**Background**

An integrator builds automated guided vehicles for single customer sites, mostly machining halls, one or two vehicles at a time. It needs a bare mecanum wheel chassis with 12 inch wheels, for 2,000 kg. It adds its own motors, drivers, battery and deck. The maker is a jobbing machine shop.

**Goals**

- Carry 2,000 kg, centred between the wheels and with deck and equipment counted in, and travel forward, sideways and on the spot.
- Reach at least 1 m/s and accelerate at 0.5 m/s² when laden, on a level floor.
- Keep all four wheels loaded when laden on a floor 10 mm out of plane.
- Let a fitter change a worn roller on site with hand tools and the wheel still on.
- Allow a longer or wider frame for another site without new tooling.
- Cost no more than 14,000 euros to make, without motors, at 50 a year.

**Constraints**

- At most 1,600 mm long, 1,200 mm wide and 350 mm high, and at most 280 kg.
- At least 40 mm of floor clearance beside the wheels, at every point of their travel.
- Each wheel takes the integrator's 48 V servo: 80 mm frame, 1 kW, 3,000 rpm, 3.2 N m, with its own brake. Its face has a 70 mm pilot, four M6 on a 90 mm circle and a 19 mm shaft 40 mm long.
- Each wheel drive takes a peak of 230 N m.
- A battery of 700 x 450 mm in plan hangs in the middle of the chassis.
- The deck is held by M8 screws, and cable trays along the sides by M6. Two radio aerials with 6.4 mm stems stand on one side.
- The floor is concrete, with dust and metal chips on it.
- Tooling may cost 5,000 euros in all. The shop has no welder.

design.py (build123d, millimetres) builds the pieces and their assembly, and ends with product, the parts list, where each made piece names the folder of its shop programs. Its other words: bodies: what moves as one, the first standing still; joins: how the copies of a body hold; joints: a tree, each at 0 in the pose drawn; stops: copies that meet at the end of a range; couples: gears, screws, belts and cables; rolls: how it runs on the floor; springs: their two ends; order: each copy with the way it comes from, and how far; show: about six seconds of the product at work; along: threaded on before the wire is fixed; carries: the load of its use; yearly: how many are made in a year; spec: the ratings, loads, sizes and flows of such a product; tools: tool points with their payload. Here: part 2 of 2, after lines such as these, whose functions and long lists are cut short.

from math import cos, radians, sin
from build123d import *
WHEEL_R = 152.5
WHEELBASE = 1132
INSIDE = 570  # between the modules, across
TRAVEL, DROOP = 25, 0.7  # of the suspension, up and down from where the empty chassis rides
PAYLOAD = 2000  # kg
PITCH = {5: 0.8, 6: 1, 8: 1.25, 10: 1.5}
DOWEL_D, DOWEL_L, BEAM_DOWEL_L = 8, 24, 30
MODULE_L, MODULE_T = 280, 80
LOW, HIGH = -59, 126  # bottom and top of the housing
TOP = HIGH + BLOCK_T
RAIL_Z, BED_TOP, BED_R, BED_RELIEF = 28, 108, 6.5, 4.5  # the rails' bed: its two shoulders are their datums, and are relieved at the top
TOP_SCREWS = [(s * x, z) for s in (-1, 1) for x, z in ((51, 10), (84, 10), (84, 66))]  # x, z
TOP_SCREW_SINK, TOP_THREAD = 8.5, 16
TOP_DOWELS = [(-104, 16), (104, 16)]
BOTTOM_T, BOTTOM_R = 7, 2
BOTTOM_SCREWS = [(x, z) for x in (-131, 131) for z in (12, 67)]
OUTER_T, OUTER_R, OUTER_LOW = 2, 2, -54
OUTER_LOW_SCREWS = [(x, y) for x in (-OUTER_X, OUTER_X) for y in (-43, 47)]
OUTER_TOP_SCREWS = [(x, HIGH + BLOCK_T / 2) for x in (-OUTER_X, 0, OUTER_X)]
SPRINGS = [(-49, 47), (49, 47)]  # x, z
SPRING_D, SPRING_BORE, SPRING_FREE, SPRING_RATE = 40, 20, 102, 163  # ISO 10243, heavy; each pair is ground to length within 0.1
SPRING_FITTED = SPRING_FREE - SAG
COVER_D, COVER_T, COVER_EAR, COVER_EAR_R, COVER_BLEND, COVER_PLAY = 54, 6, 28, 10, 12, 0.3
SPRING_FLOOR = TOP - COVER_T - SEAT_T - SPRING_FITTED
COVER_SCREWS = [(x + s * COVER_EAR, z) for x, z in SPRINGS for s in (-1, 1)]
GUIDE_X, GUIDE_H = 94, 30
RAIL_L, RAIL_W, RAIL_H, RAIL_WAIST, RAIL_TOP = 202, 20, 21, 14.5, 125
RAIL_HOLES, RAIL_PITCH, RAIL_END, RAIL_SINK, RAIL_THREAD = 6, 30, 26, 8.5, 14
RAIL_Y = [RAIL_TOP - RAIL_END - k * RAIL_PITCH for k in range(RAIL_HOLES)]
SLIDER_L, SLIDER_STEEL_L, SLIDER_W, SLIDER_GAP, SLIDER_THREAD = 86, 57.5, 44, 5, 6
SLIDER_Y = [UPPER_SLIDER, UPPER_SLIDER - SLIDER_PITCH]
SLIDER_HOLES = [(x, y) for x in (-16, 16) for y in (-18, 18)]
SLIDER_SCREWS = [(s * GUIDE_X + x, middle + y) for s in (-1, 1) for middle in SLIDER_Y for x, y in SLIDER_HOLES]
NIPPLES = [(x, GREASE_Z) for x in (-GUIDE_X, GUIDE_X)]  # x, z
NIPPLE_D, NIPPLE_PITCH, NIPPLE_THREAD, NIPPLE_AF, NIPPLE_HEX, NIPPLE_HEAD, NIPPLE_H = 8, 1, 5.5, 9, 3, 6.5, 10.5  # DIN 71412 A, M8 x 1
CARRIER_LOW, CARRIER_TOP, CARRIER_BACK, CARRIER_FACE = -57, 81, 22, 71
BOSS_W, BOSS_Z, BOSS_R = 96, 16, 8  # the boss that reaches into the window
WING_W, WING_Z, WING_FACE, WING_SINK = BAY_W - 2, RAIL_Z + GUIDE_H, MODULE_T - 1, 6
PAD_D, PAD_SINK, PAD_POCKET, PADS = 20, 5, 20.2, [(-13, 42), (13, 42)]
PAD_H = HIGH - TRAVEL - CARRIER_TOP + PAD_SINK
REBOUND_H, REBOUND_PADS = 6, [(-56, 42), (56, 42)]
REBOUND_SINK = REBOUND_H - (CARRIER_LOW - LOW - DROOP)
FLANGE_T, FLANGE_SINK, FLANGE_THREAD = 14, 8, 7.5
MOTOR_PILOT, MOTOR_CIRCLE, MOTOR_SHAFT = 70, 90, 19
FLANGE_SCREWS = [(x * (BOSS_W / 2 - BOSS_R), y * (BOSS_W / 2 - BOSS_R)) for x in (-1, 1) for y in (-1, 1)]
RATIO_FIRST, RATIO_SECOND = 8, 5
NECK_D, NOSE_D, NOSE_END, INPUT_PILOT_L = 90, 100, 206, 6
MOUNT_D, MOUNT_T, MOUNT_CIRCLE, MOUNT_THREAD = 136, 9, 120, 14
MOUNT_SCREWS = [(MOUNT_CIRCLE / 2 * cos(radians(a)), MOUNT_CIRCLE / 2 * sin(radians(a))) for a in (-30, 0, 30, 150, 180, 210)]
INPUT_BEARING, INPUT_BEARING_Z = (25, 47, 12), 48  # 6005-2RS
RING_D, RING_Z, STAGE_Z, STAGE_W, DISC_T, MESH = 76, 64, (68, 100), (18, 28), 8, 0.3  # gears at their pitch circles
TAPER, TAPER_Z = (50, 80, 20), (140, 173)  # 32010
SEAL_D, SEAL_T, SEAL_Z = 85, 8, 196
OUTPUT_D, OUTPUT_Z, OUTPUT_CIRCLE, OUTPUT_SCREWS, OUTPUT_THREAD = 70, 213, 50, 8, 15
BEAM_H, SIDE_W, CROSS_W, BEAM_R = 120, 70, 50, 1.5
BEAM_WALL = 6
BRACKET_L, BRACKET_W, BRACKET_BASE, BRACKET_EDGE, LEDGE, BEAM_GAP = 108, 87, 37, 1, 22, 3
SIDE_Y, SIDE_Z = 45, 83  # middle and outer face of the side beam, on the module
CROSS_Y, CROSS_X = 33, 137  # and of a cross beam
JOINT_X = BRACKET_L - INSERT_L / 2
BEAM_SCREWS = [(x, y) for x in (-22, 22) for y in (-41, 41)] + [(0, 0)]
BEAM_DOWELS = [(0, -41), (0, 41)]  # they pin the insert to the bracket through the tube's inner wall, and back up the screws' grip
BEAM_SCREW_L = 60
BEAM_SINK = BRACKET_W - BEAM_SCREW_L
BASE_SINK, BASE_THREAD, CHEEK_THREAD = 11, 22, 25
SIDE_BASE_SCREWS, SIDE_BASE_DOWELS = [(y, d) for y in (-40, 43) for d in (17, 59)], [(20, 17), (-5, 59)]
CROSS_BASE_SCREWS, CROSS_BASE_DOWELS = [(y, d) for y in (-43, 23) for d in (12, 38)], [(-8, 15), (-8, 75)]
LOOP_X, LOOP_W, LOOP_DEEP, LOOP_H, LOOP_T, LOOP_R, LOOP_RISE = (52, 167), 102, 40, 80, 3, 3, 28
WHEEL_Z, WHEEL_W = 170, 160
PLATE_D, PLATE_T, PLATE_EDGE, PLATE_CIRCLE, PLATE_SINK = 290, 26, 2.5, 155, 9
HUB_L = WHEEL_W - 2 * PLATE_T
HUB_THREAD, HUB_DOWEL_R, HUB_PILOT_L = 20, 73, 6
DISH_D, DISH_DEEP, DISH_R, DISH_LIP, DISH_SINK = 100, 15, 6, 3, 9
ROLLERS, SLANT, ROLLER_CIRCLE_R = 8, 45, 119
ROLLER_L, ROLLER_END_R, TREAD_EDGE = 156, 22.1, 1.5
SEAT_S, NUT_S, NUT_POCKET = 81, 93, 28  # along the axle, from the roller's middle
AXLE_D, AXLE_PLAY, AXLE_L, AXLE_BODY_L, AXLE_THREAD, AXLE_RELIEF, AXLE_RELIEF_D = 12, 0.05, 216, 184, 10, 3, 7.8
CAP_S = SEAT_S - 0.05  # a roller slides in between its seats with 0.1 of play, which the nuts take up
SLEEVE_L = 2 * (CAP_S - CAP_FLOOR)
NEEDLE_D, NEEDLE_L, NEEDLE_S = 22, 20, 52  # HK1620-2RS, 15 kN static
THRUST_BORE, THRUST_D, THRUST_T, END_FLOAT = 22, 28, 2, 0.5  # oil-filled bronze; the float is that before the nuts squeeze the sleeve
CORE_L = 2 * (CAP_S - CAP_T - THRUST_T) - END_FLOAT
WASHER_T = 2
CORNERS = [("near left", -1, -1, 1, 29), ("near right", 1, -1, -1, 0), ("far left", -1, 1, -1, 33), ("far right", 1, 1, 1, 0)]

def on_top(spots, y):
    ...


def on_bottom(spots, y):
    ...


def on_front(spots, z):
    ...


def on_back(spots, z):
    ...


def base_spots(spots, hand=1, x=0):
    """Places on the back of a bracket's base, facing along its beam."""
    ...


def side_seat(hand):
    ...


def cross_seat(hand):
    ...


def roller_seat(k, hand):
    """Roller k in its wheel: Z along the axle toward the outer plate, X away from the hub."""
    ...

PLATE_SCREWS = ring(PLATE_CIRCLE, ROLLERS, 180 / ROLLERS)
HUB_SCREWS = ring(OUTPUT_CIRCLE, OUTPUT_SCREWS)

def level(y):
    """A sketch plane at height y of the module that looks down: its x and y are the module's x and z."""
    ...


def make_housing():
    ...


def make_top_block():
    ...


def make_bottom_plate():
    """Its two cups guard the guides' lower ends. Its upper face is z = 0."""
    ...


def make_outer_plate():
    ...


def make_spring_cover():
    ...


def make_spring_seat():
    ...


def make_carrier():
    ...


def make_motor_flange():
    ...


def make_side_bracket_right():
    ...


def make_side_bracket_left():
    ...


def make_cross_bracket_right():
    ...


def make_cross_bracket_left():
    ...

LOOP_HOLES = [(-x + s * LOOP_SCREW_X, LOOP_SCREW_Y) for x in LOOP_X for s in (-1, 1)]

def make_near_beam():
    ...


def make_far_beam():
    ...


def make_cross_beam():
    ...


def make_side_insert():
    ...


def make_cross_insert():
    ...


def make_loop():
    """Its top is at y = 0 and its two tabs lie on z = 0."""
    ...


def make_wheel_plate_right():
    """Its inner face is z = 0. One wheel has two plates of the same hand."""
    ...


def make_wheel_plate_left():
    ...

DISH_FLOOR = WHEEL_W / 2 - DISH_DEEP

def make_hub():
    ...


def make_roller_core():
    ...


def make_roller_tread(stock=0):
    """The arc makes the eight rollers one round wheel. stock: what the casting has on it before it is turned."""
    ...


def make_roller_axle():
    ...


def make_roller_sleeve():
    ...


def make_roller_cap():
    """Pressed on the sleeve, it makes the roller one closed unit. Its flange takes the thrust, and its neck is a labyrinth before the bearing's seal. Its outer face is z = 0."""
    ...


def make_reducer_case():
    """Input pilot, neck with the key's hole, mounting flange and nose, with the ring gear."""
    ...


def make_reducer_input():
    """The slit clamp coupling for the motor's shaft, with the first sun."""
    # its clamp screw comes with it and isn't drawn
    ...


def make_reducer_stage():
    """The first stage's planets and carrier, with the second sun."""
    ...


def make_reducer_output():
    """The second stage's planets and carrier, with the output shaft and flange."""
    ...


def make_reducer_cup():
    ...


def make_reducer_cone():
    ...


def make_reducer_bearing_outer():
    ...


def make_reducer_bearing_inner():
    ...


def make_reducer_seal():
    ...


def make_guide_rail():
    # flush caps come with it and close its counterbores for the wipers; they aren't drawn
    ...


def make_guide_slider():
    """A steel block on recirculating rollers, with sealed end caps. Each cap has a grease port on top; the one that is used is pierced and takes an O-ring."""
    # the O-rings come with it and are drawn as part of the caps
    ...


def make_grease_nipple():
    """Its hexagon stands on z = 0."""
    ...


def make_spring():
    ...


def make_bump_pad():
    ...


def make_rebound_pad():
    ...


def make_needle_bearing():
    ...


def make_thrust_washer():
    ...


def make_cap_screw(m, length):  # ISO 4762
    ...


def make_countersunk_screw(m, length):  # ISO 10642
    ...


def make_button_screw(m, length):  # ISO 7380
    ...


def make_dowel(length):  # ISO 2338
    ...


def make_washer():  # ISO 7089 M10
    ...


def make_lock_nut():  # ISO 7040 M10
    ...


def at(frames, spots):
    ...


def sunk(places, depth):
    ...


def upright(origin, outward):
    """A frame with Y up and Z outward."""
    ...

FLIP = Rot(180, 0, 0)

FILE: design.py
MODULES = [upright((end * WHEELBASE / 2, side * INSIDE / 2, WHEEL_R), (0, side, 0)) for _, end, side, _, _ in CORNERS]
HANDS = [hand for _, _, _, hand, _ in CORNERS]  # the side bracket has the same hand as the wheel
OUTPUTS = [module * Rot(0, 0, corner[4]) for module, corner in zip(MODULES, CORNERS)]
WHEELS = at(OUTPUTS, [Pos(0, 0, WHEEL_Z)])
PLATE_SIDES = [Pos(0, 0, HUB_L / 2), FLIP * Pos(0, 0, HUB_L / 2)]
PLATES = at(WHEELS, PLATE_SIDES)
ROLLER_SEATS = [wheel * roller_seat(k, hand) for wheel, hand in zip(WHEELS, HANDS) for k in range(ROLLERS)]
ROLLER_ENDS = at(ROLLER_SEATS, [Pos(), FLIP])
GUIDES = at(MODULES, [Pos(x, 0, RAIL_Z) for x in (-GUIDE_X, GUIDE_X)])
SIDE_BRACKETS = [(module * side_seat(hand), hand) for module, hand in zip(MODULES, HANDS)]
CROSS_BRACKETS = [(module * cross_seat(hand), hand) for module in MODULES for hand in (1, -1)]
SIDE_JOINTS, CROSS_JOINTS = ([seat * Pos(hand * JOINT_X, 0, 0) for seat, hand in brackets] for brackets in (SIDE_BRACKETS, CROSS_BRACKETS))
SIDE_BEAMS = [upright((0, side * (INSIDE / 2 + SIDE_Z), WHEEL_R + SIDE_Y), (0, side, 0)) for side in (-1, 1)]
CROSS_BEAMS = [upright((end * WHEELBASE / 2 + way * CROSS_X, 0, WHEEL_R + CROSS_Y), (way, 0, 0)) for end in (-1, 1) for way in (1, -1)]


def in_bases(brackets, spots, x):
    return [seat * spot for seat, hand in brackets for spot in base_spots(spots, hand, x)]


if __name__ == "__main__":
    housing, top_block, bottom_plate, outer_plate = make_housing(), make_top_block(), make_bottom_plate(), make_outer_plate()
    cover, seat, spring, pad, rebound_pad = make_spring_cover(), make_spring_seat(), make_spring(), make_bump_pad(), make_rebound_pad()
    carrier, motor_flange, rail, slider, nipple = make_carrier(), make_motor_flange(), make_guide_rail(), make_guide_slider(), make_grease_nipple()
    case, reducer_input, stage, output = make_reducer_case(), make_reducer_input(), make_reducer_stage(), make_reducer_output()
    cup, cone, outer_ring, inner_ring, seal = make_reducer_cup(), make_reducer_cone(), make_reducer_bearing_outer(), make_reducer_bearing_inner(), make_reducer_seal()
    side_right, side_left, cross_right, cross_left = make_side_bracket_right(), make_side_bracket_left(), make_cross_bracket_right(), make_cross_bracket_left()
    cross_beam, side_insert, cross_insert, loop = make_cross_beam(), make_side_insert(), make_cross_insert(), make_loop()
    hub, plate_right, plate_left = make_hub(), make_wheel_plate_right(), make_wheel_plate_left()
    core, tread, axle, race, cap = make_roller_core(), make_roller_tread(), make_roller_axle(), make_roller_sleeve(), make_roller_cap()
    needle, thrust_washer, washer, nut = make_needle_bearing(), make_thrust_washer(), make_washer(), make_lock_nut()
    m10x60, m10x45, m8x35, m8x25, m8x20 = (make_cap_screw(*size) for size in ((10, BEAM_SCREW_L), (10, 45), (8, 35), (8, 25), (8, 20)))
    m5x25, m5x20, m5x12, dowel, beam_dowel = make_cap_screw(5, 25), make_cap_screw(5, 20), make_cap_screw(5, 12), make_dowel(DOWEL_L), make_dowel(BEAM_DOWEL_L)
    flat_m6, button_m6, button_m5 = make_countersunk_screw(6, 16), make_button_screw(6, 10), make_button_screw(5, 8)
    tapers = [Pos(0, 0, TAPER_Z[0] + TAPER[2]) * FLIP, Pos(0, 0, TAPER_Z[1])]

    assembly = Compound(children=[
        *[p * housing for p in MODULES],  # Housing
        *[p * top_block for p in MODULES],  # Top block
        *[p * bottom_plate for p in at(MODULES, [level(LOW).location])],  # Bottom plate
        *[p * outer_plate for p in at(MODULES, [Pos(0, 0, MODULE_T)])],  # Outer plate
        *[p * cover for p in at(MODULES, [Pos(x, TOP - COVER_T, z) * Rot(-90, 0, 0) for x, z in SPRINGS])],  # Spring cover
        *[p * seat for p in at(MODULES, on_bottom(SPRINGS, TOP - COVER_T))],  # Spring seat
        *[p * spring for p in at(MODULES, on_top(SPRINGS, SPRING_FLOOR))],  # Spring
        *[p * carrier for p in MODULES],  # Carrier
        *[p * pad for p in at(MODULES, on_top(PADS, CARRIER_TOP - PAD_SINK))],  # Bump pad
        *[p * rebound_pad for p in at(MODULES, on_bottom(REBOUND_PADS, CARRIER_LOW + REBOUND_SINK))],  # Rebound pad
        *[p * rail for p in GUIDES],  # Guide rail
        *[p * slider for p in at(GUIDES, [Pos(0, y, 0) for y in SLIDER_Y])],  # Guide slider
        *[p * nipple for p in at(MODULES, on_bottom(NIPPLES, CARRIER_LOW))],  # Grease nipple
        *[p * motor_flange for p in at(MODULES, [Pos(0, 0, BOSS_Z) * FLIP])],  # Motor flange
        *[p * case for p in MODULES],  # Reducer case
        *[p * reducer_input for p in MODULES],  # Reducer input
        *[p * stage for p in MODULES],  # Reducer first stage
        *[p * output for p in OUTPUTS],  # Reducer output
        *[p * cup for p in at(MODULES, tapers)],  # Reducer bearing cup
        *[p * cone for p in at(MODULES, tapers)],  # Reducer bearing cone
        *[p * outer_ring for p in at(MODULES, [Pos(0, 0, INPUT_BEARING_Z)])],  # Reducer bearing outer ring
        *[p * inner_ring for p in at(MODULES, [Pos(0, 0, INPUT_BEARING_Z)])],  # Reducer bearing inner ring
        *[p * seal for p in at(MODULES, [Pos(0, 0, SEAL_Z)])],  # Reducer seal
        *[p * side_right for p, hand in SIDE_BRACKETS if hand > 0],  # Side bracket right
        *[p * side_left for p, hand in SIDE_BRACKETS if hand < 0],  # Side bracket left
        *[p * cross_right for p, hand in CROSS_BRACKETS if hand > 0],  # Cross bracket right
        *[p * cross_left for p, hand in CROSS_BRACKETS if hand < 0],  # Cross bracket left
        SIDE_BEAMS[0] * make_near_beam(),  # Near beam-1
        SIDE_BEAMS[1] * make_far_beam(),  # Far beam-1
        *[p * cross_beam for p in CROSS_BEAMS],  # Cross beam
        *[p * side_insert for p in sunk(SIDE_JOINTS, SIDE_W - BEAM_WALL)],  # Side insert
        *[p * cross_insert for p in sunk(CROSS_JOINTS, CROSS_W - BEAM_WALL)],  # Cross insert
        *[SIDE_BEAMS[1] * Pos(-x, BEAM_H / 2 + LOOP_RISE, 0) * loop for x in LOOP_X],  # Loop
        *[p * hub for p in WHEELS],  # Hub
        *[p * plate_right for p in at([wheel for wheel, hand in zip(WHEELS, HANDS) if hand > 0], PLATE_SIDES)],  # Wheel plate right
        *[p * plate_left for p in at([wheel for wheel, hand in zip(WHEELS, HANDS) if hand < 0], PLATE_SIDES)],  # Wheel plate left
        *[p * core for p in ROLLER_SEATS],  # Roller core
        *[p * tread for p in ROLLER_SEATS],  # Roller tread
        *[p * axle for p in ROLLER_SEATS],  # Roller axle
        *[p * race for p in ROLLER_SEATS],  # Roller sleeve
        *[p * needle for p in at(ROLLER_ENDS, [Pos(0, 0, NEEDLE_S)])],  # Needle bearing
        *[p * thrust_washer for p in at(ROLLER_ENDS, [Pos(0, 0, CORE_L / 2)])],  # Thrust bearing washer
        *[p * cap for p in at(ROLLER_ENDS, [Pos(0, 0, CAP_S) * FLIP])],  # Roller cap
        *[p * washer for p in at(ROLLER_ENDS, [Pos(0, 0, NUT_S)])],  # Axle washer
        *[p * nut for p in at(ROLLER_ENDS, [Pos(0, 0, NUT_S + WASHER_T)])],  # Axle nut
        *[p * m8x35 for p in at(PLATES, on_front(PLATE_SCREWS, PLATE_T - PLATE_SINK))],  # Plate screw
        *[p * dowel for p in at(PLATES, [Pos(HUB_DOWEL_R, 0, -DOWEL_L / 2)])],  # Plate dowel
        *[p * m8x25 for p in at(WHEELS, on_front(HUB_SCREWS, DISH_FLOOR - DISH_SINK))],  # Hub screw
        *[p * m8x20 for p in at(MODULES, on_front(MOUNT_SCREWS, CARRIER_FACE + MOUNT_T))],  # Reducer screw
        *[p * m5x12 for p in at(MODULES, on_back(FLANGE_SCREWS, BOSS_Z - FLANGE_T + FLANGE_SINK))],  # Flange screw
        *[p * m5x20 for p in at(MODULES, on_front(SLIDER_SCREWS, WING_FACE - WING_SINK))],  # Slider screw
        *[p * m5x25 for p in at(GUIDES, on_front([(0, y) for y in RAIL_Y], RAIL_H - RAIL_SINK))],  # Rail screw
        *[p * flat_m6 for p in at(MODULES, on_bottom(BOTTOM_SCREWS, LOW - BOTTOM_T))],  # Bottom screw
        *[p * m8x25 for p in at(MODULES, on_top(TOP_SCREWS, TOP - TOP_SCREW_SINK))],  # Top screw
        *[p * dowel for p in at(MODULES, on_top(TOP_DOWELS, HIGH - DOWEL_L / 2))],  # Top dowel
        *[p * flat_m6 for p in at(MODULES, on_top(COVER_SCREWS, TOP))],  # Cover screw
        *[p * button_m5 for p in at(MODULES, on_front(OUTER_LOW_SCREWS + OUTER_TOP_SCREWS, MODULE_T + OUTER_T))],  # Outer screw
        *[p * m10x45 for p in in_bases(SIDE_BRACKETS, SIDE_BASE_SCREWS, BRACKET_BASE - BASE_SINK) + in_bases(CROSS_BRACKETS, CROSS_BASE_SCREWS, BRACKET_BASE - BASE_SINK)],  # Bracket screw
        *[p * dowel for p in in_bases(SIDE_BRACKETS, SIDE_BASE_DOWELS, -DOWEL_L / 2) + in_bases(CROSS_BRACKETS, CROSS_BASE_DOWELS, -DOWEL_L / 2)],  # Bracket dowel
        *[p * m10x60 for p in at(SIDE_JOINTS + CROSS_JOINTS, on_front(BEAM_SCREWS, -BEAM_SINK))],  # Beam screw
        *[p * beam_dowel for p in at(sunk(SIDE_JOINTS, SIDE_W) + sunk(CROSS_JOINTS, CROSS_W), on_front(BEAM_DOWELS, (BEAM_WALL - BEAM_DOWEL_L) / 2))],  # Beam dowel
        *[p * button_m6 for p in at(SIDE_BEAMS[1:], on_front(LOOP_HOLES, LOOP_T))],  # Loop screw
    ])


# ---------------------------------------------------------------- product
def copies(name, k=0, count=1):
    """The k-th set of count copies of a piece."""
    return [f"{name}-{k * count + i + 1}" for i in range(count)]


def one(name, k):
    return f"{name}-{k + 1}"


def point(place, x=0, y=0, z=0):
    return [round(v, 4) for v in (place * Pos(x, y, z)).position]


def way(place, x=0, y=0, z=1):
    return [round(v, 6) for v in (place * Pos(x, y, z)).position - place.position]


def handed(name, k):
    """The name of a handed piece at corner k, and how many corners of that hand come before it."""
    return f"{name} {'right' if HANDS[k] > 0 else 'left'}", HANDS[:k].count(HANDS[k])


def put(names, direction=None, travel=None):
    names = [names] if isinstance(names, str) else names
    return {"put": names, "from": direction, "travel": travel} if direction else {"put": names}


def made(name, material, finish, **more):
    return {name: {"folder": name.lower().replace(" ", "_"), "material": material, "finish": finish, **more}}


def female(m, places, depth):
    return [{"male": False, "d": m, "pitch": PITCH[m], "from": point(place), "to": point(place, z=-depth)} for place in places]


ALLOY, TUBE, STAINLESS, TURNING_STEEL = "aluminium 6061-T6", "aluminium 6063-T6", "stainless steel 304", "free-cutting steel 11SMnPb30"
BLACK, BRIGHT, DARK = "#17181c anodised", "zinc steel", "blackened steel"
REDUCER = f"planetary wheel reducer {NOSE_D} mm, two stages, {RATIO_FIRST * RATIO_SECOND} to 1, 160 N m, flange output"
GUIDE = f"profile rail and carriage 20, roller type, standard, sealed, two carriages on the rail, {RAIL_L} long, 21.3 kN"

pieces = {
    **made("Housing", ALLOY, BLACK), **made("Top block", ALLOY, BLACK), **made("Bottom plate", "mild steel S235", DARK),
    **made("Outer plate", STAINLESS, "stainless steel"), **made("Spring cover", STAINLESS, "stainless steel"), **made("Spring seat", TURNING_STEEL, DARK),
    **made("Carrier", "steel C45", DARK), **made("Motor flange", ALLOY, BLACK),
    **made("Side bracket right", ALLOY, BLACK), **made("Side bracket left", ALLOY, BLACK), **made("Cross bracket right", ALLOY, BLACK), **made("Cross bracket left", ALLOY, BLACK),
    **made("Near beam", TUBE, BLACK), **made("Far beam", TUBE, BLACK), **made("Cross beam", TUBE, BLACK),
    **made("Side insert", ALLOY, BLACK), **made("Cross insert", ALLOY, BLACK), **made("Loop", "mild steel S235", "black paint"),
    **made("Hub", ALLOY, BLACK), **made("Wheel plate right", ALLOY, BLACK), **made("Wheel plate left", ALLOY, BLACK),
    **made("Roller core", "steel C45", "bright steel"),
    **made("Roller tread", "rubber", "#303136 rubber"),
    **made("Roller axle", "alloy steel 42CrMo4", "bright steel"), **made("Roller sleeve", "bearing steel 100Cr6", "ground steel"), **made("Roller cap", TURNING_STEEL, BRIGHT),
    "Reducer case": {"bought": REDUCER, "material": "steel", "finish": DARK, "grams": 4700},
    "Reducer input": {"bought": REDUCER, "material": "steel", "finish": "bright steel", "grams": 500},
    "Reducer first stage": {"bought": REDUCER, "material": "steel", "finish": "bright steel", "grams": 650},
    "Reducer output": {"bought": REDUCER, "material": "steel", "finish": "bright steel", "grams": 2050, "threads": female(8, on_front(HUB_SCREWS, OUTPUT_Z), OUTPUT_THREAD)},
    "Reducer bearing cup": {"bought": REDUCER, "material": "bearing steel 100Cr6", "finish": "ground steel", "grams": 120},
    "Reducer bearing cone": {"bought": REDUCER, "material": "bearing steel 100Cr6", "finish": "ground steel", "grams": 250},
    "Reducer bearing outer ring": {"bought": REDUCER, "material": "bearing steel 100Cr6", "finish": "ground steel", "grams": 45},
    "Reducer bearing inner ring": {"bought": REDUCER, "material": "bearing steel 100Cr6", "finish": "ground steel", "grams": 35},
    "Reducer seal": {"bought": REDUCER, "material": "rubber NBR", "finish": "black rubber", "grams": 25},
    "Guide rail": {"bought": GUIDE, "material": "bearing steel 100Cr6", "finish": "ground steel", "grams": 560},
    "Guide slider": {"bought": GUIDE, "material": "bearing steel 100Cr6", "finish": "ground steel", "grams": 320, "threads": female(5, on_front(SLIDER_HOLES, GUIDE_H), SLIDER_THREAD)},
    "Grease nipple": {"bought": "grease nipple M8x1, DIN 71412 A, straight", "material": "zinc steel", "finish": BRIGHT, "grams": 4.4,
                      "threads": [{"male": True, "d": NIPPLE_D, "pitch": NIPPLE_PITCH, "from": [0, 0, -NIPPLE_THREAD], "to": [0, 0, 0]}]},
    "Spring": {"bought": f"die spring ISO 10243 heavy, {SPRING_D} x {SPRING_BORE}, free length {SPRING_FREE}, {SPRING_RATE} N/mm", "material": "spring steel", "finish": "red paint", "grams": 420},
    "Bump pad": {"bought": f"polyurethane bump pad {PAD_D} x {PAD_H}, 90 Shore A", "material": "TPU", "finish": "yellow rubber", "grams": 9},
    "Rebound pad": {"bought": f"polyurethane bump pad {PAD_D} x {REBOUND_H}, 90 Shore A", "material": "TPU", "finish": "yellow rubber", "grams": 2},
    "Needle bearing": {"bought": "drawn cup needle bearing HK1620-2RS, 16 x 22 x 20, two lip seals, greased for life", "material": "bearing steel 100Cr6", "finish": "bright steel", "grams": 18},
    "Thrust bearing washer": {"bought": f"oil-filled sintered bronze thrust washer {THRUST_BORE} x {THRUST_D} x {THRUST_T}", "material": "sintered bronze", "finish": "bronze", "grams": 3},
    **{name: {"bought": size, "finish": finish} for name, size, finish in (
        ("Axle washer", "ISO7089 M10", BRIGHT), ("Axle nut", "ISO7040 M10", BRIGHT),
        ("Plate screw", "ISO4762 M8x35", DARK), ("Hub screw", "ISO4762 M8x25", DARK), ("Reducer screw", "ISO4762 M8x20", DARK),
        ("Flange screw", "ISO4762 M5x12", BRIGHT), ("Slider screw", "ISO4762 M5x20", DARK), ("Rail screw", "ISO4762 M5x25", DARK),
        ("Bottom screw", "ISO10642 M6x16", DARK), ("Top screw", "ISO4762 M8x25", BRIGHT),
        ("Cover screw", "ISO10642 M6x16", BRIGHT), ("Outer screw", "ISO7380 M5x8", BRIGHT), ("Bracket screw", "ISO4762 M10x45", DARK),
        ("Beam screw", "ISO4762 M10x60", BRIGHT), ("Loop screw", "ISO7380 M6x10", DARK),
        ("Plate dowel", "ISO2338 8x24", "ground steel"), ("Top dowel", "ISO2338 8x24", "ground steel"), ("Bracket dowel", "ISO2338 8x24", "ground steel"),
        ("Beam dowel", "ISO2338 8x30", "ground steel"))},
}

# Every screw goes in with medium threadlocker. The guides' screws are class 12.9, tightened to 8 N m; the axle nuts lock themselves, at 30 N m.
# The beams' screws are tightened to 45 N m, with the four modules standing on a flat table.
UP, DOWN = [0, 0, 1], [0, 0, -1]
bodies, joints, joins, stops, couples, springs, order = {"frame": copies("Near beam")}, [], [], [], [], [], []

for k, (corner, end, side, hand, _) in enumerate(CORNERS):
    module, out, inward = MODULES[k], [0, side, 0], [0, -side, 0]
    carrier_body, wheel_body, stage_body, input_body = (f"{corner} {link}" for link in ("carrier", "wheel", "first stage", "input"))
    lift, plates = f"{corner} suspension", copies(*handed("Wheel plate", k), 2)
    pads = copies("Bump pad", k, 2) + copies("Rebound pad", k, 2)
    sliders, nipples = copies("Guide slider", k, 2 * len(SLIDER_Y)), copies("Grease nipple", k, 2)
    reducer_fixed = [one("Reducer case", k), *copies("Reducer bearing cup", k, 2), one("Reducer bearing outer ring", k), one("Reducer seal", k)]
    reducer_output = [one("Reducer output", k), *copies("Reducer bearing cone", k, 2)]
    bodies[carrier_body] = [one("Carrier", k), one("Motor flange", k), *reducer_fixed, *sliders, *nipples, *pads,
                            *copies("Slider screw", k, len(SLIDER_SCREWS)), *copies("Reducer screw", k, 6), *copies("Flange screw", k, 4)]
    bodies[wheel_body] = [one("Hub", k), *plates, *reducer_output, *copies("Plate screw", k, 2 * ROLLERS), *copies("Plate dowel", k, 2), *copies("Hub screw", k, OUTPUT_SCREWS),
                          *copies("Roller axle", k, ROLLERS), *copies("Roller sleeve", k, ROLLERS),
                          *(c for name in ("Roller cap", "Axle washer", "Axle nut") for c in copies(name, k, 2 * ROLLERS))]
    bodies[stage_body] = [one("Reducer first stage", k)]
    bodies[input_body] = [one("Reducer input", k), one("Reducer bearing inner ring", k)]
    joints.append({"name": lift, "type": "slide", "on": "frame", "moves": carrier_body, "at": point(module, z=RAIL_Z + RAIL_H), "axis": UP, "range": [-DROOP, TRAVEL]})
    joints += [{"name": body, "type": "hinge", "on": carrier_body, "moves": body, "at": point(module, z=z), "axis": [0, 1, 0]}
               for body, z in ((wheel_body, WHEEL_Z), (stage_body, STAGE_Z[0]), (input_body, INPUT_BEARING_Z))]
    couples += [{"follows": stage_body, "drive": wheel_body, "ratio": RATIO_SECOND, "between": [one("Reducer first stage", k), one("Reducer output", k)], "unit": True},
                {"follows": input_body, "drive": stage_body, "ratio": RATIO_FIRST, "between": [one("Reducer input", k), one("Reducer first stage", k)], "unit": True}]
    stops += [{"joint": lift, "at": -DROOP, "between": [one("Rebound pad", 2 * k), one("Bottom plate", k)]}, {"joint": lift, "at": TRAVEL, "between": [one("Bump pad", 2 * k), one("Top block", k)]}]
    springs += [{"copy": name, "from": [carrier_body, point(module, x, SPRING_FLOOR, z)], "to": ["frame", point(module, x, SPRING_FLOOR + SPRING_FITTED, z)]}
                for name, (x, z) in zip(copies("Spring", k, 2), SPRINGS)]
    joins += [[name, one("Carrier", k), "glue"] for name in pads]
    # all dowels are m6 pins tapped into H7 holes, a transition fit, and drawn at their nominal size
    joins += [[name, one(holder, k), "press"] for pin, holder in (("Plate dowel", "Hub"), ("Top dowel", "Housing")) for name in copies(pin, k, 2)]

    # the wheel: both plates on the hub's spigots and dowels, then each roller from the rim as a closed unit, with its axle; then the outer plate's screws, and the nuts last
    steps, nuts = [put(one("Hub", k))], []
    for i, direction in enumerate((out, inward)):
        steps += [put(one("Plate dowel", 2 * k + i), direction, 50), put(plates[i], direction, 50)]
    steps.append(put(copies("Plate screw", 2 * k + 1, ROLLERS), inward, 50))
    for n in range(k * ROLLERS, (k + 1) * ROLLERS):
        place, name = ROLLER_SEATS[n], f"{corner} roller {n % ROLLERS + 1}"
        bodies[name] = [one("Roller core", n), one("Roller tread", n), *copies("Needle bearing", n, 2), *copies("Thrust bearing washer", n, 2)]
        joints.append({"name": name, "type": "hinge", "on": wheel_body, "moves": name, "at": point(place), "axis": way(place)})
        joins.append([one("Roller tread", n), one("Roller core", n), "overmould"])
        roller = [put(one("Roller core", n)), put(one("Roller tread", n), way(place), ROLLER_L + 10)]
        roller += [*(put(one("Needle bearing", e), way(ROLLER_ENDS[e]), 35) for e in (2 * n, 2 * n + 1)), put(one("Roller sleeve", n), way(place), SLEEVE_L + 10)]
        steps += [put("@" + name, way(place, 1, 0, 0), 90), put(one("Roller axle", n), way(place), AXLE_L)]
        for e in (2 * n, 2 * n + 1):
            along = way(ROLLER_ENDS[e])
            joins += [[one("Needle bearing", e), one("Roller core", n), "press"], [one("Roller cap", e), one("Roller sleeve", n), "press"]]
            roller += [put(one("Thrust bearing washer", e), along, 15), put(one("Roller cap", e), along, 15)]
            nuts += [put(one("Axle washer", e), along, 35), put(one("Axle nut", e), along, 35)]
        order.append({"group": name, "steps": roller})
    order.append({"group": wheel_body, "steps": [*steps, put(copies("Plate screw", 2 * k, ROLLERS), out, 50), *nuts]})

    # the module: rails from below along their shoulders, the upper sliders and then the lower ones from below, carrier, reducer, springs, covers, brackets
    order.append({"group": carrier_body, "steps": [put(one("Carrier", k)), put(pads[:2], UP, 10), put(pads[2:], DOWN, 10), put(nipples, DOWN, 10)]})
    steps = [
        put(one("Housing", k)), put(copies("Guide rail", k, 2), DOWN, 190), put(copies("Rail screw", k, 2 * RAIL_HOLES), out, 70), put(sliders[::2], DOWN, 180), put(sliders[1::2], DOWN, 100),
        put("@" + carrier_body, out, 80), put(copies("Slider screw", k, len(SLIDER_SCREWS)), out, 30),
        put(one("Bottom plate", k), DOWN, 30), put(copies("Bottom screw", k, 4), DOWN, 30),
        put([*reducer_fixed, *reducer_output, *bodies[stage_body], *bodies[input_body]], out, 90), put(copies("Reducer screw", k, 6), out, 140),
        put(one("Motor flange", k), inward, 30), put(copies("Flange screw", k, 4), inward, 30),
        put(copies("Top dowel", k, 2), UP, 20), put(one("Top block", k), UP, 20), put(copies("Top screw", k, 6), UP, 40),
        put(copies("Spring", k, 2), UP, 120), put(copies("Spring seat", k, 2), UP, 30), put(copies("Spring cover", k, 2), UP, 15), put(copies("Cover screw", k, 4), UP, 25),
        put(one("Outer plate", k), out, 140), put(copies("Outer screw", k, 7), out, 15)]
    for b, bracket_name, direction in ((k, one(*handed("Side bracket", k)), [-end, 0, 0]), (4 + 2 * k, one("Cross bracket right", k), inward), (5 + 2 * k, one("Cross bracket left", k), inward)):
        steps += [put(copies("Bracket dowel", b, 2), direction, 20), put(bracket_name, direction, 20), put(copies("Bracket screw", b, 4), direction, 130)]
        joins += [[name, one("Housing", k), "press"] for name in copies("Bracket dowel", b, 2)]
    order.append({"group": f"{corner} module", "steps": steps})


def fitted_beam(name, beam_copy, inward, ends):
    """A beam with its inserts, each pinned through the inner wall. ends: the insert, its joint's number, and the way that it comes from."""
    steps = [put(beam_copy)]
    for block, joint, direction in ends:
        steps += [put(block, direction, 80), put(copies("Beam dowel", joint, 2), inward, 30)]
        joins.extend([pin, block, "press"] for pin in copies("Beam dowel", joint, 2))
    order.append({"group": name, "steps": steps})


def screwed(direction, *joint_numbers):
    return [put(copies("Beam screw", joint, len(BEAM_SCREWS)), direction, 100) for joint in joint_numbers]


# each end: a cross beam on the near module, the far module on that beam's dowels, then the second beam on both
RIGHT, LEFT, FAR, NEAR = [1, 0, 0], [-1, 0, 0], [0, 1, 0], [0, -1, 0]

for e, end_name in enumerate(("left", "right")):
    near, far = 2 * e, 2 * (e + 2) + 1  # the cross brackets at the ends of the first beam
    for i, inward in enumerate((LEFT, RIGHT)):
        fitted_beam(f"cross beam {2 * e + i + 1}", one("Cross beam", 2 * e + i), inward, [(one("Cross insert", n), 4 + n, direction) for n, direction in ((near + i, NEAR), (far - i, FAR))])
    order.append({"group": f"{end_name} end", "steps": [
        put(f"@near {end_name} module"), put(f"@cross beam {2 * e + 1}", RIGHT, 70), *screwed(RIGHT, 4 + near),
        put(f"@far {end_name} module", LEFT, 70), *screwed(RIGHT, 4 + far), put(f"@cross beam {2 * e + 2}", LEFT, 70), *screwed(LEFT, 5 + near, 3 + far)]})

# the two ends and the side beams in the same way, then the loops and the wheels
for i, (name, inward) in enumerate((("Near beam", FAR), ("Far beam", NEAR))):
    fitted_beam(name.lower(), one(name, 0), inward, [(one("Side insert", n), n, direction) for n, direction in ((2 * i, LEFT), (2 * i + 1, RIGHT))])
order += [put("@left end"), put("@near beam", NEAR, 90), *screwed(NEAR, 0), put("@right end", FAR, 90), *screwed(NEAR, 1), put("@far beam", FAR, 90), *screwed(FAR, 2, 3),
          put(copies("Loop", 0, 2), FAR, 20), put(copies("Loop screw", 0, 4), FAR, 50)]
for k, (corner, _, side, _, _) in enumerate(CORNERS):
    order += [put(f"@{corner} wheel", [0, side, 0], 140), put(copies("Hub screw", k, OUTPUT_SCREWS), [0, side, 0], 50)]

RUN = 900


def pair(which, lift, spin):
    corners = [corner for corner, end, *_ in CORNERS if end == which]
    return {f"{corner} suspension": lift for corner in corners} | {f"{corner} roller {k + 1}": spin for corner in corners for k in range(ROLLERS)}


show = [{"move": {"roll": RUN / 3, **pair(1, TRAVEL, 180)}, "seconds": 1.2, "steady": True},
        {"move": {"roll": 2 * RUN / 3, **pair(1, 0, 360), **pair(-1, TRAVEL, 180)}, "seconds": 1.2, "steady": True},
        {"move": {"roll": RUN, **pair(-1, 0, 360)}, "seconds": 1.2, "steady": True},
        {"move": {"roll": 0}, "seconds": 2.5}]

# This is the bare chassis: each reducer ends in an open clamp coupling behind its motor flange, and the buyer fits motors, drivers, battery and cables.
# A 1 kW servo of 3,000 rpm and 3.2 N m gives 75 rpm and 115 N m at the wheel, or 1.2 m/s. The springs give 15 mm under the full load.
# Bare, it keeps all four wheels loaded on a floor 5 mm out of plane; with 160 kg of battery and deck, on one 10 mm out.
# The brakes come with the motors: until these are fitted, the wheels run free.
product = {
    "name": "Mecanum wheel AGV chassis, 12 inch, 2,000 kg",
    "yearly": 50,
    "pieces": pieces, "bodies": bodies, "joins": joins, "joints": joints, "stops": stops, "couples": couples, "springs": springs, "order": order,
    "rolls": {"along": [1, 0, 0], "wheels": [[f"{corner[0]} wheel", *copies("Roller tread", k, ROLLERS)] for k, corner in enumerate(CORNERS)]},
    "show": show,
    "tools": [{"on": "Top block-1", "at": [0, 0, WHEEL_R + TOP], "payload_kg": PAYLOAD}],  # the middle of the buyer's deck, which lies on all four top blocks
    "carries": [{"on": copies("Top block", 0, 4), "newtons": round(9.81 * PAYLOAD)}],
    "spec": {"grams": 240000,
             "mates": [["Motor flange-1", f"PCD {MOTOR_CIRCLE}"]],
             "loads": [{"joint": "near right wheel", "newton_metres": 230}]},  # twice the rated torque
}
